**Wooden toy workbench: product brief**

**Who and why**
- For children from three years, at home and in nurseries, who want to do what grown-ups do at a bench.
- Parents want a toy of wood, with no metal or plastic on show.

**What the child does**
- Screws and unscrews, knocks things in and pulls them out, clamps work and builds with loose pieces.
- Turns one thing and sees others turn with it.
- Hangs up four toy tools and keeps loose pieces together.

**Size and mass**
- Stands on the floor or a low table, within 450 mm wide and 350 mm deep, everything included.
- At most 550 mm high with the tools in place; work surface 200 to 300 mm up.
- At most 2.5 kg.

**Loads and use**
- A child leans on the work surface with 100 N.
- Any tool, handle or building piece takes 20 N sideways at its end.
- Clamps work 20 mm thick with at least 50 N, from a 10 N push on the handle.
- Stays upright on a 10° slope.
- Lives in heated rooms in winter and damp ones in summer; moving things must keep moving.

**Delivery**
- Packed flat. Parent and child build it with what is in the box, at no more than 0.3 N m of twist.

**Standards**
- EN 71-1 and EN 71-3.

**Volume, cost and maker**
- 20,000 a year.
- Factory cost at most €18, packed.
- The maker is a wooden-toy workshop. There is money for cutters and drilling jigs, none for moulds, and few hands for assembly.

# The design

**What a leaning child asks of it**

The 100 N lean sizes the frame, and the 20 N side push sizes everything a child can hold. The rest is about wood that swells, and joints that a family must make with a toy tool.

I put the work surface at 253 mm on four legs, with a tray between the legs for loose pieces and a rack above the rear edge for the tools. The top is 366 x 174 mm, in 9 mm plywood. With 100 N in the middle of the 306 mm between leg centres, the moment is 100 x 306 / 4 = 7,650 N mm. Through a row of holes about 137 mm of width is left, so the stress is 7,650 / (137 x 9² / 6) = 4 MPa. If only the rear half carries the load it is about 8 MPa, still far below what plywood bears. Sheet of 12 mm throughout would add nearly 0.3 kg for nothing, so one 9 mm sheet serves the top, rack, apron, tray walls, feet, gears and wrench.

The rack could sit on rear posts that run from floor to rack. Then the top must be notched around them and needs its own rear fixings. I prefer to stand separate uprights on the top and clamp rack, upright and top to each rear leg with one long stud. It makes three joints with one fastener, and the pieces pack short.

The open vise asks for feet. Pushed down with 20 N, its handle acts 105 mm outside the front legs and makes 2.1 N m. On plain legs that tips the bench, whose own weight holds only about 1.3 N m there with the tools off the rack. So a plywood foot, 30 mm high, is glued into a slit in each front leg and bears on the floor 50 mm ahead of it. That leaves 20 x 55 = 1,100 N mm, or 1.1 N m, against roughly 2.2. Even the lean and the bench's weight together, 120 N on one toe, stress the foot to only 120 x 50 / (9 x 30² / 6) = 4.4 MPa.

**Bolts of wood**

Metal screws are out, and a glued frame does not pack flat. Wedged tenons would hold, but they give the child nothing to screw. So the frame is held by wooden bolts in tapped beech, and the same bolts become toys. One thread, 12 x 2.5 mm, serves frame, play holes, nuts and vise, so one set of taps and cutters covers everything. That is a cost decision as much as a tidy one.

A 12 mm beech thread swells by about 0.2 mm between winter and summer (12 mm x 0.35% per point of moisture x 4 points). I cut the male thread 0.4 mm slim. Heads are 24 mm across with a slot 5 mm wide and 4 mm deep. The screwdriver's tip is 4.5 mm thick and parallel for 4.5 mm, so it reaches the slot's floor. A tip of 2.5 mm would turn the bolts too, but a child also pries: 20 N at the handle's end would put 20 x 133 / (17 x 2.5² / 6) = 150 MPa on it and snap it.

Frame bolts have a 32 mm shank: 9 mm of board, then 23 mm in the 28 mm leg. The two bolts that hold the top in front are the exception. The apron's bolts cross the same legs at 208 mm, and a hole deep enough for a 32 mm shank would break into that cross thread. These two are 27 mm, with 18 mm in the leg, and 4 mm of wood remains between the holes.

One bolt at a corner is a pivot. The tray's ends therefore stand 0.5 mm from the legs, so a leg can swing only about a degree.

The uprights carry no thread, so they can be pine, which is cheaper than beech. The stud's head is a separate glued piece: turning a 194 mm stud and its 24 mm head from one dowel would make shavings of three quarters of the wood along the shank.

**Motion on the front**

For motion that passes on, friction wheels slip once they are painted and dusty, and a belt goes slack. I use three equal gears in a row, nine teeth each, 51 mm across on 43.5 mm centres. They are plywood, because solid wood would leave some teeth with short grain. The teeth are 7 mm wide on the pitch circle against a gap of 8.2 mm, which leaves 1.2 mm for paint and swelling. Each gear runs on a 16 mm shoulder 9.8 mm long. The shoulder seats on the apron, so a tightened bolt still leaves the 9 mm gear 0.8 mm of end play.

For clamping, a cam lever is quicker than a screw. But 20 mm of throw takes 10 mm of eccentricity, and to hold by friction of 0.3 the cam must be about 70 mm across, more than the 56 mm apron. A screw wins. Its lead angle is about 4°, far below the friction angle, so it stays where it is left. With the handle bar slid out, the ball is 41 mm from the axis. At a friction of 0.3, 10 N there gives 10 x 41 / (2.3 + 2.4) = about 87 N, the two terms being thread and shoulder. Two 8 mm guides keep the moving jaw from turning, a collar draws it back, and a nut glued to the spindle's tip stops it at 25 mm. The thread stays engaged over the full 16 mm of the fixed jaw.

**Nails that stay, and loose pieces**

A wooden nail in a plain hole jams in summer and drops out in winter. I leave 0.5 mm of play, 12.5 in 13 mm, and let a hidden silicone O-ring, 12 x 2 mm, do the gripping. It sits in a groove in the middle of the top's thickness, squeezed 0.3 mm. It is the only bought part. The hammer's claw draws a nail that stands proud. One driven home leaves no room for the claw, so a finger pushes it up from below.

The top has eleven tapped holes and three nail holes on a 43.5 mm pitch. The building strips share that pitch, so they bolt down along any row.

**How it is made and built**

At this volume, with no moulds, all the wood comes as sheet, planed beech, square or hexagon stock, or dowel. Boards, gears, strips and jaws are routed, so inside corners keep a cutter's radius. Legs are sawn, then drilled and tapped in jigs, and the front pair is slit for the feet. Bolts, nuts, spindle and nails are turned. Small pieces are tumbled, which breaks their edges without handwork. Paint and varnish are water-based and chosen for EN 71-3, and threads and glue faces stay bare.

The workshop glues the tray, feet, stud heads, tools and nails, builds the vise on to the apron and presses the rings into the top. The family bolts the legs to the tray with the feet to the front, fits the gears and bolts the apron to the front legs. Then come the top, uprights, rack and studs, and last the tools.

**Verdicts**

- Footprint: met, 370 mm wide of 450 and 298 mm deep of 350, with the vise fully open and the rear bolt heads counted.
- Height: met, 471 mm of 550 to the top of the screwdriver; work surface at 253 mm, between 200 and 300.
- Mass: about 2.1 kg estimated against 2.5, to be weighed.
- 100 N lean: met, at about 8 MPa, where birch plywood breaks above 30. At the end of the top, 16 mm outside the legs, it makes 1.6 N m against roughly 3.3 N m from the bench's own weight. The rear edge is closer: 9 mm outside the legs it makes 0.9 N m, against roughly 1.6 N m. The front edge lies 41 mm behind the line on which the feet bear. Pushed down with 20 N, the open vise's handle acts 55 mm ahead of that line and makes 1.1 N m, against roughly 2.2 with the tools off the rack.
- 20 N sideways: met by calculation, except in the bolts' slots. The strip is worst at nearly 50 MPa beside a hole; the spindle sees 31 and the saw blade 19. Clear beech breaks near 100. The saw's glued joint is to be tested. When a child pries with the screwdriver's tip held in a slot, 20 N at the handle's end makes 20 x 133 / (17 x 4.5² / 6) = 46 MPa in the tip. The slots don't bear it: at 4 mm deep, each wall takes about 20 x 133 / 2 = 1,330 N on 17 x 2 mm, or 39 MPa, and beech crushes across the grain near 10. Slots and tip must become at least twice as deep, with shallower sockets in the stud heads.
- Clamping: 25 mm opening for work of 20, met; the 87 N against 50 depends on friction, to be tested.
- 10° slope: tipping estimated at about 24°, over the rear legs, to be tested.
- 0.3 N m of twist: to be tested. The screwdriver's tip sees about 3 MPa in shear, and beech gives way at roughly 12.
- Damp and dry rooms: allowed for in threads, gears and nails, to be tested.
- Flat packing: met by calculation. Top, rack and posts lie flat; a front leg with its foot is 80 mm wide but only 28 mm high. The vise stays built on to the apron and makes it 134 mm deep, but on its long edge the apron lies only 56 mm high, beside the tray with the top on it at 46 + 9 = 55 mm. How the loose pieces fill the gaps is to be tried.
- No metal or plastic on show: met with the nails in; with one pulled out, the edge of its silicone ring shows inside the hole. The buyer must say whether it may.
- EN 71: to be tested, with fingers at the gears and jaws in mind; if the open gears pinch, they need a guard. The nuts fit the small-parts cylinder, so the carton needs the under-three warning. Nails and short bolts fit it too.
- Cost: not shown; pieces, packing and the workshop's few hands must be costed against €18 before release. One thread, one main sheet, pine uprights and glued stud heads serve it.

Some weak spots stay open. Threads cut in wood will wear, soonest in the 9 mm top, and how long they last must be tested. The short bolts engage only 1.5 diameters, 16.5 mm of it full thread. Nine-tooth gears drag, and could wedge if the paint grips hard; their flanks must then stay bare. The uprights stand on clamping alone: at about 60 N per stud, a push of some 11 N on the rack starts them rocking before the studs take over, so the rack is no carrying handle. And over the rear row of play holes the screwdriver's handle meets the rack's edge, so those bolts are turned by hand. The buyer has yet to say whether the rocking and these bolts may stay so. A front leg also bolts on back to front, and the open vise can then tip the bench, so the building instructions must show the feet pointing forward. That alone isn't enough: the tapped hole in each front leg's end, and the top's hole over it, must move forward of centre, so that a reversed leg misses its bolt.

design.py (build123d, millimetres) builds the pieces and their assembly, and ends with product, the parts list, where each made piece names the folder of its shop programs. Its other words: bodies: what moves as one, the first standing still; joins: how the copies of a body hold; joints: a tree, each at 0 in the pose drawn; holds_by: the pair that keeps a setting, or hand, or load; loose: taken away before the rest moves; stops: copies that meet at the end of a range; couples: gears, screws, belts and cables; order: each copy with the way it comes from, and how far; show: about six seconds of the product at work; comes_out: pulls right out; carries: the load of its use; yearly: how many are made in a year; spec: the ratings, loads, sizes and flows of such a product.

FILE: design.py
"""Wooden toy workbench with three gears, a vise, a tray and four hanging tools."""
from math import acos, asin, atan2, cos, degrees, hypot, radians, sin, sqrt, tan

from build123d import *


PLY = 9  # plywood of the top, rack, apron, tray, feet and gears
EASE, ROUND = 1, 2  # radii of the edges that a hand meets: on boards, and on heads, grips and corners
NOSE = 1.2  # radius at the tips of claw and wrench jaws
GLUE = 0.1  # a glued dowel is this much under its hole
PLAY = 0.5  # running fits in wood

# One coarse wooden thread serves throughout
THREAD, PITCH = 12, 2.5
CORE = THREAD - PITCH
BOLT_ROOT = 8.5  # 0.4 under the basic root: the flanks have that much play, and still run when the wood swells
CLEAR = THREAD + PLAY
HEAD_D, HEAD_H = 24, 15
SLOT_W, SLOT_H = 5, 4  # wide enough for a screwdriver's tip that bears prying
SHANK, SHORT_SHANK = 32, 27  # the short bolts end above the cross hole of the front legs
TIP = 1.5  # chamfer that starts a thread
RUN_OUT = 1.5 * PITCH  # between a thread and its shoulder, a bolt's tip and the tap's, and the tap's and the drill's
TAP_DEPTH, SHORT_TAP = 27, 22
NUT_AF, NUT_H = 24, 14
NUT_D = NUT_AF / cos(radians(30))

# Frame
POST = 28
LEG_X, LEG_Y, LEG_H = 153, 64, 244
FOOT_H, FOOT_OUT = 30, 50 + ROUND  # behind its rounded toe, a foot bears 50 ahead of each front leg
UPRIGHT_H = 144
STUD_IN, STUD_BORE = 9, THREAD + 2 * PLAY  # a long stud ties rack, upright and top to each rear leg
STUD_L = PLY + UPRIGHT_H + SHANK
TOP_L, TOP_R = 366, 6
FACE_Y = LEG_Y + POST / 2
TOP_Z = LEG_H + PLY
RACK_L, RACK_W = 370, 30
RACK_Z = TOP_Z + UPRIGHT_H
HANG_Z = RACK_Z + PLY
APRON_L, APRON_H, APRON_R = 360, 56, 8
APRON_BOLT_Z = 208
FRONT_Y = -FACE_Y - PLY

# Play holes in the top: tapped for the bolts, and three plain ones for the nails
GRID, GRID_X, COLUMNS, ROWS = 43.5, -122, 5, 3  # top, strips and gears share this pitch
SPOTS = {(i, j): (GRID_X + i * GRID, (j - 1) * GRID)
         for i in range(COLUMNS) for j in range(ROWS) if (i, j) != (COLUMNS - 1, 0)}
NAILS = [SPOTS[1, 1], SPOTS[3, 1], SPOTS[4, 2]]
TAPPED = [at for at in SPOTS.values() if at not in NAILS]
CORNERS = [(x, y) for y in (-LEG_Y, LEG_Y) for x in (-LEG_X, LEG_X)]
SPOT_D = 13
NAIL_D, NAIL_HEAD_D, NAIL_HEAD_H, NAIL_PROUD = SPOT_D - PLAY, 28, 11, 9.5
NAIL_L, NAIL_SOCKET = 36, 7
RING_BORE, RING_CORD, RING_SQUEEZE = 12, 2, 0.3  # a standard 12 x 2 O-ring inside each nail hole grips the nail
RING_SEAT_D, RING_SEAT_W = NAIL_D + 2 * (RING_CORD - RING_SQUEEZE), 2.5

# Tray
RAIL_L, TRAY_H, TRAY_Z = 340, 46, 58
END_X = LEG_X - POST / 2 - PLAY - PLY / 2
FLOOR_T, FLOOR_UP, GROOVE, FIT = 4, 6, 4, 0.3
FLOOR_Z = TRAY_Z - TRAY_H / 2 + FLOOR_UP + FLOOR_T
GROOVE_Y = FLOOR_UP + (FLOOR_T + FIT - TRAY_H) / 2
END_L = 2 * (FACE_Y + GROOVE)
STRIP_W, STRIP_T, STRIP_R, STRIP_HOLES, STRIP_END = 24, 5, 3, 4, 17
STRIP_L = (STRIP_HOLES - 1) * GRID + 2 * STRIP_END
STRIP_SPOTS = [(STRIP_END - STRIP_L / 2 + k * GRID, 0) for k in range(STRIP_HOLES)]

# Gears
TEETH, CENTRES, PRESSURE, TOOTH_W = 9, GRID, 20, 7  # involute teeth, so wide on the pitch circle
GEAR_D, ROOT_D, ROOT_R = 51, 35, 1.7
TOOTH_NOSE, GEAR_EASE = 0.6, 0.4  # small radii leave the flanks long enough to hand over without wedging
GEAR_X, GEAR_Z, GEAR_TURN = -65, 217.5, 11
GEAR_XS = [GEAR_X + k * CENTRES for k in (-1, 0, 1)]
GEAR_BORE, END_PLAY = 16.5, 0.8
AXLE_D, AXLE_L, AXLE_SHANK = GEAR_BORE - PLAY, PLY + END_PLAY, 26  # the shoulder sets the end play
AXLE_HOLE = THREAD + 0.2  # a close hole keeps the gears' centres and carries the shoulder

# Vise
VISE_X, VISE_Z = 81, 213.5
OPENING = 25  # here a nut glued on the spindle's tip meets the apron
JAW_L, JAW_H, JAW_T, JAW_R = 84, 43, 16, 3
HUB_D, HUB_L, BAR_AT = 18, 52, 39
STOP_AT = 2 * JAW_T + PLY + OPENING + NUT_H  # from the hub to the back of that nut
SPINDLE_L, SPINDLE_HOLE = STOP_AT + TIP, THREAD + 2 * PLAY
COLLAR_D, COLLAR_T = 20, 6  # sunk in the back of the moving jaw, it draws the jaw open
RECESS_D, RECESS_H = COLLAR_D + 2 * PLAY, COLLAR_T + 2 * PLAY
JOURNAL_D, JOURNAL_L = 13.5, JAW_T - RECESS_H + PLAY  # its step places the collar
GUIDE_D, GUIDE_X, GUIDE_IN = 8, 29, 12
GUIDE_OUT = OPENING + JAW_T + PLY
GUIDE_L = GUIDE_IN + GUIDE_OUT
GUIDES = [(-GUIDE_X, 0), (GUIDE_X, 0)]
DOWEL_D, DOWEL_IN, DOWELS = 6, 11, [(-16, -11), (16, 11)]
BAR_D, BALL_D, BALL_SPAN, BAR_TURN = 8, 21, 60, 6
BALL_IN = 2  # the bar ends this far past the ball's centre
BALL_FLAT = sqrt(BALL_D**2 - BAR_D**2) / 2
BAR_SLIDE = BALL_SPAN - 2 * BALL_FLAT - HUB_D
THREAD_FROM = JOURNAL_L + RUN_OUT  # the spindle is plain for so far under its hub
APRON_HOLES, AXLES = [(x, APRON_BOLT_Z) for x in (-LEG_X, LEG_X)], [(x, GEAR_Z) for x in GEAR_XS]

# Tools, each drawn about the point where it enters the rack
DRIVER_X, HAMMER_X, WRENCH_X, SAW_X = -116.5, -60, 7, 68
GRIP_D, GRIP_L, GRIP_R = 24, 65, 3
BLADE_D, BLADE_L, BLADE_FLAT = 17, 72, 32
BLADE_TIP, BLADE_LAND = SLOT_W - PLAY, SLOT_H + PLAY  # the tip is parallel for the depth of a bolt's slot
BLADE_IN = 25
HAMMER_T, HAMMER_H, HAMMER_FACE, CLAW_X = 26, 27, -28.5, 52.5
CLAW_TIP, CLAW_ROOT_X = 4, 29
CLAW_GAP = 17  # the claw straddles a nail under its head
CLAW_ROOT_R = 1.6  # the slit ends in the cutter's radius
CROWN, CROWN_R, CLAW_BACK = (23, HAMMER_H), 25, (40.5, 16)
ARCH_FOOT, ARCH_TOP = (11, 0), (30, 11)
HAFT_D, HAFT_L = 14, 116
HAFT_IN = 18
WRENCH_T, WRENCH_R, WRENCH_UP, WRENCH_TOP, WRENCH_L = PLY, 22, 13, 28.5, 90
WRENCH_GAP, WRENCH_VEE, WRENCH_NECK, WRENCH_NECK_R, WRENCH_END = NUT_AF + 1, 8.5, 18, 4, 22
WRENCH_VEE_R = 2  # the mouth's corners keep a cutter's radius
SAW_GRIP_T, SAW_T, SAW_L, SAW_HEEL, SAW_HEEL_H, SAW_HEEL_R = 18, 5, 144, 49, 11, 4
TANG_L, TANG_H, SLIT_R = 32, 15, 25  # the tang reaches deeper than the heel, in a sawn slit
SAW_GRIP = [(0, 0, 6), (0, 54, 10), (59, 61, 18), (56, 19, 15), (39, 0, 6)]  # x, y, corner radius
WINDOW_L, WINDOW_H, WINDOW_R, WINDOW_AT, WINDOW_TURN = 45, 23, 10, (28.5, 32), 4
WAVES, WAVE_H, WAVE_R, SAW_ROOT_W, SAW_TIP_W = 9, 1.5, 5, 37, 28
RACK_HOLES = [(DRIVER_X, BLADE_D + 1), (HAMMER_X, HAFT_D + 1)]
RACK_SLOT_R = 1.6
RACK_SLOTS = [(WRENCH_X, 2 * sqrt(WRENCH_R**2 - WRENCH_UP**2), WRENCH_T + 1.5),  # x, length, width
              (SAW_X + (SAW_ROOT_W + WAVE_H) / 2, SAW_ROOT_W + WAVE_H + 1.5, SAW_T + 1)]

# Where the loose pieces are
BLUE_SPOT, BLUE_UP, GREEN_SPOT, GREEN_UP = SPOTS[1, 0], 1.5, SPOTS[2, 1], 2.5
STACK_AT, STACK_TURN, FAN = (75, 12), 18, (0, 7, -8)
GREEN_NUT_AT, BLUE_NUT_AT = (-108, 31), (-101, 63)

BASE = (Align.CENTER, Align.CENTER, Align.MIN)
HUNG = (Align.CENTER, Align.CENTER, Align.MAX)


def rims(part):
    """The outer edges of a board's two faces."""
    faces = part.faces().filter_by(Plane.XY).sort_by(Axis.Z)
    return faces[0].outer_wire().edges() + faces[-1].outer_wire().edges()


def near(sketch, *points):
    """The corners of a sketch that lie nearest to the points."""
    return [sketch.vertices().sort_by_distance((*at, 0))[0] for at in points]


def board(length, width, thickness, corner):
    with BuildPart() as p:
        with BuildSketch():
            RectangleRounded(length, width, corner)
        extrude(amount=thickness)
        fillet(rims(p), EASE)
    return p.part


def dowel(d, length):
    with BuildPart() as p:
        Cylinder(d / 2, length, align=BASE)
    return p.part


def post(height):
    """Square stock with eased corners."""
    with BuildPart() as p:
        with BuildSketch():
            RectangleRounded(POST, POST, ROUND)
        extrude(amount=height)
    return p.part


def leg(tap_depth, *heights):
    """A post that is tapped in its top end, and across at these heights."""
    with BuildPart() as p:
        add(post(LEG_H))
        with Locations((0, 0, LEG_H)):
            CounterBoreHole(CORE / 2, THREAD / 2, tap_depth, tap_depth + RUN_OUT)
        with Locations(Plane.XZ), Locations(*[(0, z) for z in heights]):
            Hole(THREAD / 2)
    return p.part


def make_front_leg():
    with BuildPart() as p:
        add(leg(SHORT_TAP, TRAY_Z, APRON_BOLT_Z))
        Box(PLY + GLUE, 2 * POST, 2 * FOOT_H, mode=Mode.SUBTRACT)  # slit for the foot, open below
    return p.part


def make_rear_leg():
    return leg(TAP_DEPTH, TRAY_Z)


def make_foot():
    return board(POST + FOOT_OUT, FOOT_H, PLY, ROUND)  # keeps the bench from tipping over its open vise


def make_upright():
    with BuildPart() as p:
        add(post(UPRIGHT_H))
        Hole(STUD_BORE / 2)  # the stud passes right through
    return p.part


def make_stud():
    with BuildPart() as p:
        with Locations((0, 0, STUD_IN)):
            Cylinder(THREAD / 2, STUD_IN + STUD_L, align=HUNG)
        chamfer(p.edges().sort_by(Axis.Z)[0], TIP)
    return p.part


def make_stud_head():
    with BuildPart() as p:
        add(bolt_head())
        Hole((THREAD + GLUE) / 2, STUD_IN)
    return p.part


def make_worktop():
    with BuildPart() as p:
        add(board(TOP_L, -2 * FRONT_Y, PLY, TOP_R))
        with Locations(*CORNERS):
            Hole(CLEAR / 2)
        with Locations(*TAPPED):
            Hole(THREAD / 2)
        with Locations(*NAILS):
            Hole(SPOT_D / 2)
            with Locations((0, 0, PLY / 2)):  # groove for the O-ring
                Cylinder(RING_SEAT_D / 2, RING_SEAT_W, mode=Mode.SUBTRACT)
    return p.part


def make_grip_ring():
    with BuildPart() as p:  # soft silicone
        Torus((RING_BORE + RING_CORD) / 2, RING_CORD / 2)
    return p.part


def make_rack():
    with BuildPart() as p:
        add(board(RACK_L, RACK_W, PLY, ROUND))
        for x, d in [(-LEG_X, CLEAR), (LEG_X, CLEAR), *RACK_HOLES]:
            with Locations((x, 0)):
                Hole(d / 2)
        with BuildSketch():
            for x, length, width in RACK_SLOTS:
                with Locations((x, 0)):
                    RectangleRounded(length, width, RACK_SLOT_R)
        extrude(amount=PLY, mode=Mode.SUBTRACT)
    return p.part


def make_apron():
    with BuildPart() as p:
        with BuildSketch() as s:
            with Locations((0, LEG_H - APRON_H / 2)):
                Rectangle(APRON_L, APRON_H)
            fillet(s.vertices().group_by(Axis.Y)[0], APRON_R)
            fillet(s.vertices().group_by(Axis.Y)[-1], ROUND)
        extrude(amount=PLY)
        fillet(rims(p), EASE)
        with Locations(*APRON_HOLES):
            Hole(CLEAR / 2)
        with Locations(*AXLES):
            Hole(AXLE_HOLE / 2)
        with Locations((VISE_X, VISE_Z)):  # spindle, guides and dowels
            Hole(SPINDLE_HOLE / 2)
            with Locations(*GUIDES):
                Hole((GUIDE_D + PLAY) / 2)
            with Locations(*DOWELS):
                Hole(DOWEL_D / 2)
    return p.part


def make_tray_rail():
    with BuildPart() as p:
        add(board(RAIL_L, TRAY_H, PLY, ROUND))
        with Locations((-LEG_X, 0), (LEG_X, 0)):
            Hole(CLEAR / 2)
        with BuildSketch(Plane.XY.offset(PLY)):  # housings for the ends and groove for the floor
            with Locations((-END_X, 0), (END_X, 0)):
                Rectangle(PLY + FIT, TRAY_H)
            with Locations((0, GROOVE_Y)):
                Rectangle(2 * END_X, FLOOR_T + FIT)
        extrude(amount=-GROOVE, mode=Mode.SUBTRACT)
    return p.part


def make_tray_end():
    with BuildPart() as p:
        Box(END_L, TRAY_H, PLY, align=BASE)
        fillet(p.edges().filter_by(Axis.X), EASE)
        with Locations((0, GROOVE_Y, PLY)):  # groove for the floor
            Box(END_L, FLOOR_T + FIT, GROOVE, align=HUNG, mode=Mode.SUBTRACT)
    return p.part


def make_tray_floor():
    with BuildPart() as p:
        Box(2 * (END_X - PLY / 2 + GROOVE - FIT), END_L - 2 * FIT, FLOOR_T, align=BASE)
    return p.part


def bolt_head():
    with BuildPart() as p:
        Cylinder(HEAD_D / 2, HEAD_H, align=BASE)
        fillet(p.edges().sort_by(Axis.Z)[-1], ROUND)
        fillet(p.edges().sort_by(Axis.Z)[0], EASE)
        with Locations((0, 0, HEAD_H)):
            Box(HEAD_D, SLOT_W, SLOT_H, align=HUNG, mode=Mode.SUBTRACT)
    return p.part


def make_bolt(shank=SHANK):
    with BuildPart() as p:
        add(bolt_head())
        Cylinder(BOLT_ROOT / 2, RUN_OUT, align=HUNG)  # the neck lets the head seat on a tapped hole
        with Locations((0, 0, -RUN_OUT)):
            Cylinder(THREAD / 2, shank - RUN_OUT, align=HUNG)
        chamfer(p.edges().sort_by(Axis.Z)[0], TIP)
    return p.part


def make_short_bolt():
    return make_bolt(SHORT_SHANK)


def make_axle_bolt():
    with BuildPart() as p:
        add(bolt_head())
        Cylinder(AXLE_D / 2, AXLE_L, align=HUNG)
        Cylinder(THREAD / 2, AXLE_L + AXLE_SHANK, align=HUNG)
        chamfer(p.edges().sort_by(Axis.Z)[0], TIP)
    return p.part


def make_nut():
    with BuildPart() as p:
        Cylinder(NUT_D / 2, NUT_H, align=BASE)
        chamfer(p.edges().filter_by(GeomType.CIRCLE), EASE)
        with BuildSketch():
            RegularPolygon(NUT_D / 2, 6)
        extrude(amount=NUT_H, mode=Mode.INTERSECT)
        Hole(THREAD / 2)
    return p.part


def make_gear():
    base_d = CENTRES * cos(radians(PRESSURE))

    def involute(d):
        """The place of a tooth's flank on that diameter."""
        at_pitch, here = radians(PRESSURE), acos(base_d / d)
        angle = TOOTH_W / CENTRES + tan(at_pitch) - at_pitch - tan(here) + here
        return d / 2 * cos(angle), d / 2 * sin(angle)

    foot = ROOT_D / 2 - ROOT_R
    with BuildSketch() as tooth:
        with BuildLine():
            flank = ThreePointArc(involute(base_d), involute((CENTRES + GEAR_D) / 2), involute(GEAR_D))
            Polyline((foot, 0), (foot, (flank @ 0).Y), flank @ 0)
            Line(((flank @ 1).X, 0), flank @ 1)
            mirror(about=Plane.XZ)
        make_face()
        fillet(tooth.vertices().group_by(Axis.X)[-1].filter_by(lambda v: abs(v.Y) > 1), TOOTH_NOSE)
    with BuildPart() as p:
        with BuildSketch() as s:
            Circle(ROOT_D / 2)
            with PolarLocations(0, TEETH):
                add(tooth.sketch)
            fillet([v for v in s.vertices() if abs(hypot(v.X, v.Y) - ROOT_D / 2) < 0.01], ROOT_R)
        extrude(amount=PLY)
        fillet(rims(p), GEAR_EASE)
        Hole(GEAR_BORE / 2)
    return p.part


def make_fixed_jaw():
    with BuildPart() as p:
        add(board(JAW_L, JAW_H, JAW_T, JAW_R))
        Hole(THREAD / 2)  # the spindle's nut
        with Locations(*GUIDES):
            Hole((GUIDE_D + PLAY) / 2)
        with Locations(*DOWELS):
            Hole(DOWEL_D / 2, DOWEL_IN)
    return p.part


def make_moving_jaw():
    with BuildPart() as p:
        add(board(JAW_L, JAW_H, JAW_T, JAW_R))
        Hole((JOURNAL_D + PLAY) / 2)
        Hole(RECESS_D / 2, RECESS_H)  # room for the collar
        with Locations(*GUIDES):
            Hole(GUIDE_D / 2, GUIDE_IN)
    return p.part


def make_spindle():
    with BuildPart() as p:
        Cylinder(HUB_D / 2, HUB_L, align=BASE)
        fillet(p.edges().sort_by(Axis.Z)[-1], ROUND)
        Cylinder(JOURNAL_D / 2, JOURNAL_L, align=HUNG)
        Cylinder(THREAD / 2, SPINDLE_L, align=HUNG)
        chamfer(p.edges().sort_by(Axis.Z)[0], TIP)
        with Locations(Location((0, 0, BAR_AT), (0, 90, 0))):
            Hole((BAR_D + PLAY) / 2)
    return p.part


def make_collar():
    with BuildPart() as p:
        Cylinder(COLLAR_D / 2, COLLAR_T, align=HUNG)
        Hole((THREAD + GLUE) / 2)
    return p.part


def make_guide():
    return dowel(GUIDE_D - GLUE, GUIDE_L)  # keeps the jaw from turning


def make_jaw_dowel():
    return dowel(DOWEL_D - GLUE, PLY + DOWEL_IN)


def make_handle_bar():
    return dowel(BAR_D - GLUE, BALL_SPAN + 2 * BALL_IN)


def make_handle_ball():
    with BuildPart() as p:
        Sphere(BALL_D / 2)
        with Locations((0, 0, BALL_IN)):
            Cylinder(BAR_D / 2, BALL_D, align=HUNG, mode=Mode.SUBTRACT)
    return p.part


def make_nail_head():
    with BuildPart() as p:
        Cylinder(NAIL_HEAD_D / 2, NAIL_HEAD_H, align=BASE)
        fillet(p.edges().filter_by(GeomType.CIRCLE), ROUND)
        Hole((NAIL_D + GLUE) / 2, NAIL_SOCKET)
    return p.part


def make_nail_shank():
    with BuildPart() as p:
        Cylinder(NAIL_D / 2, NAIL_L, align=HUNG)
        chamfer(p.edges().sort_by(Axis.Z)[0], TIP)
    return p.part


def make_strip():
    with BuildPart() as p:
        add(board(STRIP_L, STRIP_W, STRIP_T, STRIP_R))
        with Locations(*STRIP_SPOTS):
            Hole(SPOT_D / 2)
    return p.part


def make_screwdriver_handle():
    with BuildPart() as p:
        Cylinder(GRIP_D / 2, GRIP_L, align=BASE)
        fillet(p.edges().sort_by(Axis.Z)[-1], GRIP_R)
        fillet(p.edges().sort_by(Axis.Z)[0], ROUND)
        Hole(BLADE_D / 2, BLADE_IN)
    return p.part


def make_screwdriver_blade():
    with BuildPart() as p:
        with Locations((0, 0, BLADE_IN)):
            Cylinder((BLADE_D - GLUE) / 2, BLADE_IN + BLADE_L, align=HUNG)
        with BuildSketch(Plane.YZ):
            Polygon((BLADE_TIP / 2, BLADE_LAND - BLADE_L), (BLADE_TIP / 2, -BLADE_L), (BLADE_D / 2, -BLADE_L),
                    (BLADE_D / 2, BLADE_FLAT - BLADE_L), align=None)
            mirror(about=Plane.YZ)
        extrude(amount=BLADE_D, both=True, mode=Mode.SUBTRACT)
    return p.part


def make_hammer_head():
    with BuildPart() as p:
        with BuildSketch() as s:
            with BuildLine():
                Polyline(ARCH_FOOT, (HAMMER_FACE, 0), (HAMMER_FACE, HAMMER_H), CROWN)
                ThreePointArc(CROWN, CLAW_BACK, (CLAW_X, 0))
                tip = Line((CLAW_X, 0), (CLAW_X - CLAW_TIP, 0))
                ThreePointArc(tip @ 1, ARCH_TOP, ARCH_FOOT)
            make_face()
            fillet(near(s, CROWN), CROWN_R)
            fillet(near(s, (HAMMER_FACE, 0), (HAMMER_FACE, HAMMER_H), ARCH_FOOT), ROUND)
            fillet(near(s, (CLAW_X, 0), (CLAW_X - CLAW_TIP, 0)), NOSE)
        extrude(amount=HAMMER_T / 2, both=True)
        fillet(rims(p), EASE)
        with BuildSketch(Plane.XZ):
            with Locations((CLAW_ROOT_X, 0)):
                Circle(CLAW_ROOT_R)
            Polygon((CLAW_ROOT_X, -CLAW_ROOT_R), (CLAW_X, -CLAW_GAP / 2), (CLAW_X, CLAW_GAP / 2), (CLAW_ROOT_X, CLAW_ROOT_R), align=None)
        extrude(amount=-HAMMER_H, mode=Mode.SUBTRACT)
        with Locations(Plane.XZ):
            Hole(HAFT_D / 2, HAFT_IN)
    return p.part


def make_hammer_handle():
    return dowel(HAFT_D - GLUE, HAFT_L + HAFT_IN)

def make_wrench():
    end_y = WRENCH_END / 2 - WRENCH_L
    across = WRENCH_GAP / cos(radians(30))
    with BuildPart() as p:
        with BuildSketch() as s:
            with BuildLine():
                sides = Polyline((WRENCH_END / 2, end_y), (WRENCH_NECK / 2, 0), (-WRENCH_NECK / 2, 0), (-WRENCH_END / 2, end_y))
                ThreePointArc(sides @ 1, (0, -WRENCH_L), sides @ 0)
            make_face()
            with Locations((0, WRENCH_UP)):
                Circle(WRENCH_R)
            with Locations((0, WRENCH_VEE + across / 2)):  # takes the nut's flats
                RegularPolygon(across / 2, 6, rotation=30, mode=Mode.SUBTRACT)
                Rectangle(WRENCH_GAP, WRENCH_R, align=(Align.CENTER, Align.MIN), mode=Mode.SUBTRACT)
            with Locations((0, WRENCH_TOP)):
                Rectangle(2 * WRENCH_R, WRENCH_R, align=(Align.CENTER, Align.MIN), mode=Mode.SUBTRACT)
            fillet(s.vertices().group_by(Axis.Y)[-1], NOSE)
            fillet(near(s, (0, WRENCH_VEE), *[(k * WRENCH_GAP / 2, WRENCH_VEE + across / 4) for k in (-1, 1)]), WRENCH_VEE_R)
            fillet(near(s, *[(k * WRENCH_NECK / 2, WRENCH_UP - WRENCH_R) for k in (-1, 1)]), WRENCH_NECK_R)
        extrude(amount=WRENCH_T)
        fillet(rims(p), EASE)
    return p.part

def make_saw_handle():
    with BuildPart() as p:
        with BuildSketch() as s:
            Polygon(*[(x, y) for x, y, _ in reversed(SAW_GRIP)], align=None)
            for x, y, r in SAW_GRIP:
                fillet(near(s, (x, y)), r)
            with Locations(WINDOW_AT):
                RectangleRounded(WINDOW_L, WINDOW_H, WINDOW_R, rotation=WINDOW_TURN, mode=Mode.SUBTRACT)
        extrude(amount=SAW_GRIP_T / 2, both=True)
        fillet([e for k in (0, -1) for e in p.edges().group_by(Axis.Z)[k]], ROUND)
        with BuildSketch():  # slit for the blade's heel and tang
            Rectangle(2 * SAW_HEEL, SAW_HEEL_H, align=Align.MIN)
            with Locations((0, TANG_H - SLIT_R)):
                SlotCenterToCenter(2 * TANG_L, 2 * SLIT_R)
        extrude(amount=(SAW_T + GLUE) / 2, both=True, mode=Mode.SUBTRACT)
    return p.part


def make_saw_blade():
    valleys = [Vector(SAW_TIP_W + (SAW_ROOT_W - SAW_TIP_W) * k / WAVES, SAW_L * (k / WAVES - 1)) for k in range(WAVES + 1)]
    tang = [(SAW_HEEL, SAW_HEEL_H), (TANG_L + 2 * (TANG_H - SAW_HEEL_H), SAW_HEEL_H), (TANG_L, TANG_H), (0, TANG_H)]
    with BuildPart() as p:
        with BuildSketch() as s:
            with BuildLine():
                Polyline(valleys[-1], (SAW_HEEL, 0), *tang, (0, -SAW_L), valleys[0])
                for a, b in zip(valleys, valleys[1:]):
                    SagittaArc(a, b, -WAVE_H)
            make_face()
            fillet(near(s, *[(v.X, v.Y) for v in valleys[:-1]]), WAVE_R)
            fillet(near(s, (SAW_ROOT_W, 0), (0, -SAW_L), *tang), ROUND)
            fillet(near(s, (SAW_HEEL, 0)), SAW_HEEL_R)
        extrude(amount=SAW_T)
        fillet(rims(p), EASE)
    return p.part


def on_front(x, z, out=0, turn=0):
    """Lying on the apron's face, or so far in front of it, and turned to the left."""
    return Pos(x, FRONT_Y - out, z) * Rot(90, 0, 0) * Rot(0, 0, turn)


def on_rack(x, thickness=0):
    return Pos(x, LEG_Y + thickness / 2, HANG_Z) * Rot(90, 0, 0)


def strip_stack(x, y, turn):
    """Three strips on a bolt lie on the rim of its head and on the far end of the lowest strip."""
    run, rise = STRIP_L - STRIP_END - EASE - (HEAD_D / 2 - ROUND), HEAD_H - ROUND + EASE
    tilt = atan2(rise, run) + asin((ROUND - EASE) / hypot(rise, run))
    up = (HEAD_D / 2 - ROUND) * sin(tilt) + (HEAD_H - ROUND) * cos(tilt) + ROUND
    return Pos(x, y, FLOOR_Z + up) * Rot(0, 0, turn) * Rot(0, -degrees(tilt), 0)


STACK = strip_stack(*STACK_AT, STACK_TURN)
BAR_Y = FRONT_Y - 2 * JAW_T - BAR_AT
BAR_WAY = [cos(radians(BAR_TURN)), 0, -sin(radians(BAR_TURN))]

if __name__ == "__main__":
    front_leg, rear_leg, upright, stud = make_front_leg(), make_rear_leg(), make_upright(), make_stud()
    rail, end, strip, gear = make_tray_rail(), make_tray_end(), make_strip(), make_gear()
    bolt, axle, nut, guide, jaw_dowel = make_bolt(), make_axle_bolt(), make_nut(), make_guide(), make_jaw_dowel()
    ring, ball, nail_head, nail_shank = make_grip_ring(), make_handle_ball(), make_nail_head(), make_nail_shank()
    short_bolt, stud_head, foot = make_short_bolt(), make_stud_head(), make_foot()
    vise = on_front(VISE_X, VISE_Z)
    hub = on_front(VISE_X, VISE_Z, 2 * JAW_T, -BAR_TURN)
    bar = hub * Pos(BAR_SLIDE / 2, 0, BAR_AT) * Rot(0, 90, 0)

    assembly = Compound(children=[
        Pos(0, 0, LEG_H) * make_worktop(),  # Worktop-1
        *[Pos(x, y, LEG_H + PLY / 2) * ring for x, y in NAILS],  # Grip ring
        *[Pos(x, -LEG_Y, 0) * front_leg for x in (-LEG_X, LEG_X)],  # Front leg
        *[Pos(x - PLY / 2, -LEG_Y - FOOT_OUT / 2, FOOT_H / 2) * Rot(0, 0, 90) * Rot(90, 0, 0) * foot for x in (-LEG_X, LEG_X)],  # Foot
        *[Pos(x, LEG_Y, 0) * rear_leg for x in (-LEG_X, LEG_X)],  # Rear leg
        *[Pos(x, LEG_Y, TOP_Z) * upright for x in (-LEG_X, LEG_X)],  # Upright
        *[Pos(x, LEG_Y, HANG_Z) * stud for x in (-LEG_X, LEG_X)],  # Stud
        Pos(0, LEG_Y, RACK_Z) * make_rack(),  # Rack-1
        on_front(0, 0, -PLY) * make_apron(),  # Apron-1
        *[Rot(0, 0, a) * Pos(0, -FRONT_Y, TRAY_Z) * Rot(90, 0, 0) * rail for a in (180, 0)],  # Tray rail
        *[Rot(0, 0, a) * Pos(0, END_X + PLY / 2, TRAY_Z) * Rot(90, 0, 0) * end for a in (90, -90)],  # Tray end
        Pos(0, 0, FLOOR_Z - FLOOR_T) * make_tray_floor(),  # Tray floor-1
        *[on_front(x, TRAY_Z, 0, a) * bolt for x, a in ((-LEG_X, 78), (LEG_X, 135))],  # Green bolt
        *[Rot(0, 0, 180) * on_front(x, TRAY_Z) * bolt for x in (LEG_X, -LEG_X)],  # Green bolt
        Pos(*GREEN_SPOT, TOP_Z + GREEN_UP) * Rot(0, 0, 95) * bolt,  # Green bolt-5
        *[on_front(x, APRON_BOLT_Z, 0, a) * bolt for x, a in ((-LEG_X, 58), (LEG_X, 86))],  # Red bolt
        *[Pos(x, -LEG_Y, TOP_Z) * Rot(0, 0, 25) * short_bolt for x in (-LEG_X, LEG_X)],  # Yellow bolt
        *[Pos(x, LEG_Y, HANG_Z) * Rot(0, 0, a) * stud_head for x, a in ((-LEG_X, 60), (LEG_X, 25))],  # Stud head
        Pos(*BLUE_SPOT, TOP_Z + BLUE_UP) * Rot(0, 0, 70) * bolt,  # Blue bolt-1
        on_front(GEAR_XS[0], GEAR_Z, END_PLAY / 2, GEAR_TURN) * gear,  # Pink gear-1
        on_front(GEAR_XS[1], GEAR_Z, END_PLAY / 2, -GEAR_TURN) * gear,  # Green gear-1
        on_front(GEAR_XS[2], GEAR_Z, END_PLAY / 2, GEAR_TURN) * gear,  # Blue gear-1
        on_front(GEAR_XS[0], GEAR_Z, AXLE_L, 90) * axle,  # Green axle bolt-1
        on_front(GEAR_XS[1], GEAR_Z, AXLE_L, 10) * axle,  # Red axle bolt-1
        on_front(GEAR_XS[2], GEAR_Z, AXLE_L, 125) * axle,  # Blue axle bolt-1
        on_front(GEAR_XS[0], GEAR_Z, -PLY - NUT_H) * nut,  # Green nut-1
        on_front(GEAR_XS[1], GEAR_Z, -PLY - NUT_H) * nut,  # Red nut-1
        on_front(GEAR_XS[2], GEAR_Z, -PLY - NUT_H) * nut,  # Blue nut-1
        vise * make_fixed_jaw(),  # Fixed jaw-1
        *[vise * Pos(x, y, -PLY) * jaw_dowel for x, y in DOWELS],  # Jaw dowel
        vise * Pos(0, 0, JAW_T) * make_moving_jaw(),  # Moving jaw-1
        *[vise * Pos(x, y, JAW_T - GUIDE_OUT) * guide for x, y in GUIDES],  # Guide
        hub * make_spindle(),  # Spindle-1
        hub * Pos(0, 0, -JOURNAL_L) * make_collar(),  # Collar-1
        hub * Pos(0, 0, -STOP_AT) * nut,  # Stop nut-1
        bar * Pos(0, 0, -BALL_SPAN / 2 - BALL_IN) * make_handle_bar(),  # Handle bar-1
        *[bar * Rot(a, 0, 0) * Pos(0, 0, BALL_SPAN / 2) * ball for a in (180, 0)],  # Handle ball
        *[Pos(x, y, TOP_Z + NAIL_PROUD) * nail_head for x, y in NAILS],  # Nail head
        *[Pos(x, y, TOP_Z + NAIL_PROUD + NAIL_SOCKET) * nail_shank for x, y in NAILS],  # Nail shank
        Pos(DRIVER_X, LEG_Y, HANG_Z) * make_screwdriver_handle(),  # Screwdriver handle-1
        Pos(DRIVER_X, LEG_Y, HANG_Z) * make_screwdriver_blade(),  # Screwdriver blade-1
        on_rack(HAMMER_X) * make_hammer_head(),  # Hammer head-1
        Pos(HAMMER_X, LEG_Y, HANG_Z - HAFT_L) * make_hammer_handle(),  # Hammer handle-1
        on_rack(WRENCH_X, WRENCH_T) * make_wrench(),  # Wrench-1
        on_rack(SAW_X) * make_saw_handle(),  # Saw handle-1
        on_rack(SAW_X, SAW_T) * make_saw_blade(),  # Saw blade-1
        STACK * Rot(180, 0, 90) * bolt,  # Plain bolt-1
        *[STACK * Rot(0, 0, a) * Pos(STRIP_END - STRIP_L / 2, 0, k * STRIP_T) * strip for k, a in enumerate(FAN)],  # Strip
        STACK * Pos(0, 0, 3 * STRIP_T) * Rot(0, 0, 35) * nut,  # Red nut-2
        Pos(*GREEN_NUT_AT, FLOOR_Z) * Rot(0, 0, 15) * nut,  # Green nut-2
        Pos(*BLUE_NUT_AT, FLOOR_Z + NUT_AF / 2) * Rot(0, 0, -12) * Rot(90, 0, 0) * nut,  # Blue nut-2
    ])

RED, GREEN, BLUE, YELLOW, GREY = "#cf2a27 paint", "#4f9a45 paint", "#1f5a9e paint", "#f4c531 paint", "#8f8c86 paint"
LEG_BLUE = "#3f79ab paint"
OUT, BACK, UP, DOWN, LEFT, RIGHT = [0, -1, 0], [0, 1, 0], [0, 0, 1], [0, 0, -1], [-1, 0, 0], [1, 0, 0]


def piece(folder, material, finish=None, *threads):
    return {"folder": folder, "material": material, "finish": finish or material, "threads": list(threads)}


def thread(male, start, end):
    return {"male": male, "d": THREAD, "pitch": PITCH, "from": start, "to": end}


def copies(name, *numbers):
    return [f"{name}-{n}" for n in numbers]


def put(names, way, travel):
    return {"put": names, "from": way, "travel": travel}


bolt_thread = thread(True, [0, 0, -SHANK], [0, 0, -RUN_OUT])
axle_thread = thread(True, [0, 0, -AXLE_L - AXLE_SHANK], [0, 0, -AXLE_L - RUN_OUT])
nut_thread = thread(False, [0, 0, 0], [0, 0, NUT_H])
leg_threads = [thread(False, [0, -POST / 2, z], [0, POST / 2, z]) for z in (TRAY_Z, APRON_BOLT_Z)]
TOOLS = {"screwdriver": (DRIVER_X, BLADE_L, ["Screwdriver handle-1", "Screwdriver blade-1"]),
         "hammer": (HAMMER_X, HAFT_L, ["Hammer head-1", "Hammer handle-1"]),
         "wrench": (WRENCH_X, WRENCH_L, ["Wrench-1"]),
         "saw": (SAW_X, SAW_L, ["Saw handle-1", "Saw blade-1"])}
PLAY_BOLTS = {"blue play bolt": (BLUE_SPOT, BLUE_UP, "Blue bolt-1"), "green play bolt": (GREEN_SPOT, GREEN_UP, "Green bolt-5")}
GEARS = ["pink gear", "green gear", "blue gear"]

product = {
    "name": "Wooden toy workbench",
    "yearly": 20000,
    "pieces": {
        "Worktop": piece("worktop", "plywood", None, *[thread(False, [x, y, 0], [x, y, PLY]) for x, y in TAPPED]),
        "Grip ring": {"bought": f"ORING {RING_BORE}x{RING_CORD}", "material": "silicone", "finish": "clear"},
        "Front leg": piece("front_leg", "beech", LEG_BLUE, thread(False, [0, 0, LEG_H], [0, 0, LEG_H - SHORT_TAP]), *leg_threads),
        "Rear leg": piece("rear_leg", "beech", LEG_BLUE, thread(False, [0, 0, LEG_H], [0, 0, LEG_H - TAP_DEPTH]), leg_threads[0]),
        "Foot": piece("foot", "plywood", LEG_BLUE),
        "Upright": piece("upright", "pine"),
        "Stud": piece("stud", "beech", None, thread(True, [0, 0, -STUD_L], [0, 0, SHANK - STUD_L - RUN_OUT])),
        "Stud head": piece("stud_head", "beech", BLUE),
        "Rack": piece("rack", "plywood", YELLOW),
        "Apron": piece("apron", "plywood", YELLOW),
        "Tray rail": piece("tray_rail", "plywood"),
        "Tray end": piece("tray_end", "plywood"),
        "Tray floor": piece("tray_floor", "plywood"),
        **{f"{name} bolt": piece("bolt", "beech", paint, bolt_thread)
           for name, paint in (("Green", GREEN), ("Red", RED), ("Blue", BLUE), ("Plain", None))},
        "Yellow bolt": piece("short_bolt", "beech", YELLOW, thread(True, [0, 0, -SHORT_SHANK], [0, 0, -RUN_OUT])),
        **{f"{name} axle bolt": piece("axle_bolt", "beech", paint, axle_thread)
           for name, paint in (("Green", GREEN), ("Red", RED), ("Blue", BLUE))},
        **{f"{name} nut": piece("nut", "beech", paint, nut_thread)
           for name, paint in (("Green", GREEN), ("Red", RED), ("Blue", BLUE), ("Stop", GREY))},
        **{f"{name} gear": piece("gear", "plywood", paint)
           for name, paint in (("Pink", "#e3a3ad paint"), ("Green", "#93b548 paint"), ("Blue", "#6b9db0 paint"))},
        "Fixed jaw": piece("fixed_jaw", "beech", None, thread(False, [0, 0, 0], [0, 0, JAW_T])),
        "Jaw dowel": piece("jaw_dowel", "beech"),
        "Moving jaw": piece("moving_jaw", "beech"),
        "Guide": piece("guide", "beech"),
        "Collar": piece("collar", "beech"),
        "Spindle": piece("spindle", "beech", GREY, thread(True, [0, 0, -SPINDLE_L], [0, 0, -THREAD_FROM])),
        "Handle bar": piece("handle_bar", "beech"),
        "Handle ball": piece("handle_ball", "beech", RED),
        "Nail head": piece("nail_head", "beech", GREY),
        "Nail shank": piece("nail_shank", "beech"),
        "Screwdriver handle": piece("screwdriver_handle", "beech", RED),
        "Screwdriver blade": piece("screwdriver_blade", "beech"),
        "Hammer head": piece("hammer_head", "beech"),
        "Hammer handle": piece("hammer_handle", "beech", RED),
        "Wrench": piece("wrench", "plywood", GREY),
        "Saw handle": piece("saw_handle", "plywood", RED),
        "Saw blade": piece("saw_blade", "beech"),
        "Strip": piece("strip", "beech"),
    },
    "bodies": {
        "frame": ["Worktop-1"],  # its bolts and nuts also unscrew, and the two nuts in the tray lie loose
        **{name: [f"{name.capitalize()}-1"] for name in GEARS},
        "jaw": ["Moving jaw-1", "Guide-1", "Guide-2"],
        "spindle": ["Spindle-1", "Collar-1", "Stop nut-1"],
        "bar": ["Handle bar-1", "Handle ball-1", "Handle ball-2"],
        **{f"nail {n}": [f"Nail head-{n}", f"Nail shank-{n}"] for n in (1, 2, 3)},
        "strips": ["Plain bolt-1", *copies("Strip", 1, 2, 3), "Red nut-2"],  # the nut unscrews and frees the strips
        **{name: [copy] for name, (_, _, copy) in PLAY_BOLTS.items()},
        **{name: parts for name, (_, _, parts) in TOOLS.items()},
    },
    "joins": [
        *[[f"Tray end-{i}", f"Tray rail-{j}", "glue"] for i in (1, 2) for j in (1, 2)],
        *[["Tray floor-1", wall, "glue"] for wall in copies("Tray rail", 1, 2) + copies("Tray end", 1, 2)],
        *[[f"Foot-{n}", f"Front leg-{n}", "glue"] for n in (1, 2)],
        *[[f"Stud-{n}", f"Stud head-{n}", "glue"] for n in (1, 2)],
        ["Fixed jaw-1", "Apron-1", "glue"],
        *[[f"Jaw dowel-{n}", host, "glue"] for n in (1, 2) for host in ("Fixed jaw-1", "Apron-1")],
        *[[pin, "Moving jaw-1", "glue"] for pin in copies("Guide", 1, 2)],
        *[[ring, "Spindle-1", "glue"] for ring in ("Collar-1", "Stop nut-1")],
        *[[f"Handle ball-{n}", "Handle bar-1", "glue"] for n in (1, 2)],
        *[[f"Nail head-{n}", f"Nail shank-{n}", "glue"] for n in (1, 2, 3)],
        *[[*parts, "glue"] for _, _, parts in TOOLS.values() if len(parts) == 2],
        *[[loose, "Tray floor-1", "rests"] for loose in ("Green nut-2", "Blue nut-2")],
    ],
    "joints": [
        *[{"name": name, "type": "hinge", "on": "frame", "moves": name, "at": [x, FRONT_Y, GEAR_Z], "axis": OUT}
          for name, x in zip(GEARS, GEAR_XS)],
        {"name": "jaw", "type": "slide", "on": "frame", "moves": "jaw", "at": [VISE_X, FRONT_Y, VISE_Z], "axis": OUT,
         "range": [0, OPENING]},
        {"name": "vise", "type": "hinge", "on": "jaw", "moves": "spindle", "at": [VISE_X, FRONT_Y - 1.5 * JAW_T, VISE_Z], "axis": OUT,
         "range": [0, 360 * OPENING / PITCH]},
        {"name": "bar", "type": "slide", "on": "spindle", "moves": "bar", "at": [VISE_X, BAR_Y, VISE_Z], "axis": BAR_WAY,
         "range": [-BAR_SLIDE, 0], "holds_by": "hand"},
        # Nails, screwdriver, hammer and handle bar also turn in their holes
        *[{"name": f"nail {n}", "type": "slide", "on": "frame", "moves": f"nail {n}", "at": [x, y, TOP_Z], "axis": UP,
           "range": [-NAIL_PROUD, NAIL_L - NAIL_SOCKET - NAIL_PROUD], "comes_out": True, "holds_by": [f"Nail shank-{n}", f"Grip ring-{n}"]}
          for n, (x, y) in enumerate(NAILS, 1)],
        *[{"name": name, "type": "screw", "on": "frame", "moves": name, "at": [*at, TOP_Z], "axis": UP, "pitch": PITCH,
           "range": [-360 * up / PITCH, 360 * (SHANK - up) / PITCH], "comes_out": True}
          for name, (at, up, _) in PLAY_BOLTS.items()],
        *[{"name": name, "type": "slide", "on": "frame", "moves": name, "at": [x, LEG_Y, HANG_Z], "axis": UP,
           "range": [0, length + 5], "comes_out": True} for name, (x, length, _) in TOOLS.items()],
        {"name": "strips", "type": "slide", "on": "frame", "moves": "strips", "at": list(STACK.position), "axis": UP,
         "range": [0, TRAY_H], "loose": True},
    ],
    "stops": [
        {"joint": "jaw", "at": 0, "between": ["Moving jaw-1", "Fixed jaw-1"]},
        {"joint": "jaw", "at": OPENING, "between": ["Stop nut-1", "Apron-1"]},
        {"joint": "bar", "at": 0, "between": ["Handle ball-1", "Spindle-1"]},
        {"joint": "bar", "at": -BAR_SLIDE, "between": ["Handle ball-2", "Spindle-1"]},
        *[{"joint": f"nail {n}", "at": -NAIL_PROUD, "between": [f"Nail head-{n}", "Worktop-1"]} for n in (1, 2, 3)],
        *[{"joint": name, "at": -360 * up / PITCH, "between": [copy, "Worktop-1"]} for name, (_, up, copy) in PLAY_BOLTS.items()],
        *[{"joint": name, "at": 0, "between": [parts[0], "Rack-1"]} for name, (_, _, parts) in TOOLS.items()],
    ],
    "couples": [
        {"follows": "green gear", "drive": "pink gear", "ratio": -1, "between": ["Green gear-1", "Pink gear-1"]},
        {"follows": "blue gear", "drive": "green gear", "ratio": -1, "between": ["Blue gear-1", "Green gear-1"]},
        {"follows": "jaw", "drive": "vise", "ratio": PITCH / 360, "between": ["Fixed jaw-1", "Spindle-1"]},
    ],
    "order": [  # bolts, nuts, studs and spindle are screwed along their ways
        {"put": ["Tray floor-1"]},
        put(["Tray end-1"], LEFT, 10), put(["Tray end-2"], RIGHT, 10),
        put(["Tray rail-1"], OUT, 10), put(["Tray rail-2"], BACK, 10),
        *[step for n, way in ((1, LEFT), (2, RIGHT)) for step in (
            {"group": f"front leg {n}", "steps": [{"put": [f"Front leg-{n}"]}, put([f"Foot-{n}"], DOWN, FOOT_H + 5)]},
            put([f"@front leg {n}"], way, 40), put([f"Rear leg-{n}"], way, 40))],
        put(copies("Green bolt", 1, 2), OUT, 40), put(copies("Green bolt", 3, 4), BACK, 40),
        {"group": "screw", "steps": [
            {"put": ["Spindle-1"]}, put(["Moving jaw-1"], BACK, 90), put(["Collar-1"], BACK, 80),
            put(copies("Guide", 1, 2), BACK, 15),
            put(["Handle bar-1"], BAR_WAY, 50), put(["Handle ball-2"], BAR_WAY, 15), put(["Handle ball-1"], [-k for k in BAR_WAY], 15)]},
        {"group": "apron", "steps": [
            {"put": ["Apron-1"]}, put(copies("Jaw dowel", 1, 2), OUT, 15), put(["Fixed jaw-1"], OUT, 15),
            put(["@screw"], OUT, 70), put(["Stop nut-1"], BACK, 20),
            *[put([f"{name.capitalize()}-1"], OUT, 15) for name in GEARS],
            put(["Green axle bolt-1", "Red axle bolt-1", "Blue axle bolt-1"], OUT, 40),
            put(["Green nut-1", "Red nut-1", "Blue nut-1"], BACK, 20)]},
        put(["@apron"], OUT, 40), put(copies("Red bolt", 1, 2), OUT, 40),
        {"group": "strips", "steps": [
            {"put": ["Plain bolt-1"]}, *[put([name], list(STACK.z_axis.direction), 40) for name in [*copies("Strip", 1, 2, 3), "Red nut-2"]]]},
        put(["@strips"], UP, 50), put(["Green nut-2"], UP, 50), put(["Blue nut-2"], UP, 50),
        {"group": "top", "steps": [{"put": ["Worktop-1"]}, put(copies("Grip ring", 1, 2, 3), UP, 10)]},
        put(["@top"], UP, 20), put(copies("Yellow bolt", 1, 2), UP, 40),
        put(copies("Upright", 1, 2), UP, 20), put(["Rack-1"], UP, 20),
        *[step for n in (1, 2) for step in (
            {"group": f"stud {n}", "steps": [{"put": [f"Stud head-{n}"]}, put([f"Stud-{n}"], DOWN, 15)]}, put([f"@stud {n}"], UP, STUD_L + 5))],
        put(["Blue bolt-1", "Green bolt-5"], UP, 40),
        *[step for n in (1, 2, 3) for step in (
            {"group": f"nail {n}", "steps": [{"put": [f"Nail head-{n}"]}, put([f"Nail shank-{n}"], DOWN, 10)]}, put([f"@nail {n}"], UP, 25))],
        put(["Wrench-1"], UP, WRENCH_L + 5),
        *[step for name, (_, length, parts) in TOOLS.items() if len(parts) == 2 for step in (
            {"group": name, "steps": [{"put": parts[:1]}, put(parts[1:], DOWN, 30)]}, put([f"@{name}"], UP, length + 5))],
    ],

    "show": [
        {"move": {"pink gear": 360}, "seconds": 1.5, "steady": True},
        {"move": {"vise": 360 * OPENING / PITCH}, "seconds": 2},
        {"move": {"vise": 0, "green play bolt": 1080, "hammer": 60, "saw": 60}, "seconds": 2},
        {"move": {"nail 2": -NAIL_PROUD, "green play bolt": -360 * GREEN_UP / PITCH, "hammer": 0, "saw": 0}, "seconds": 1},
    ],
    "carries": [{"on": ["Worktop-1"], "newtons": 100}],
    "spec": {"work": [{"drive": "vise", "by": "finger", "out": "jaw", "travel": OPENING, "newtons": 50},
                      {"drive": "pink gear", "by": "finger", "out": "blue gear", "travel": 360}]},
}
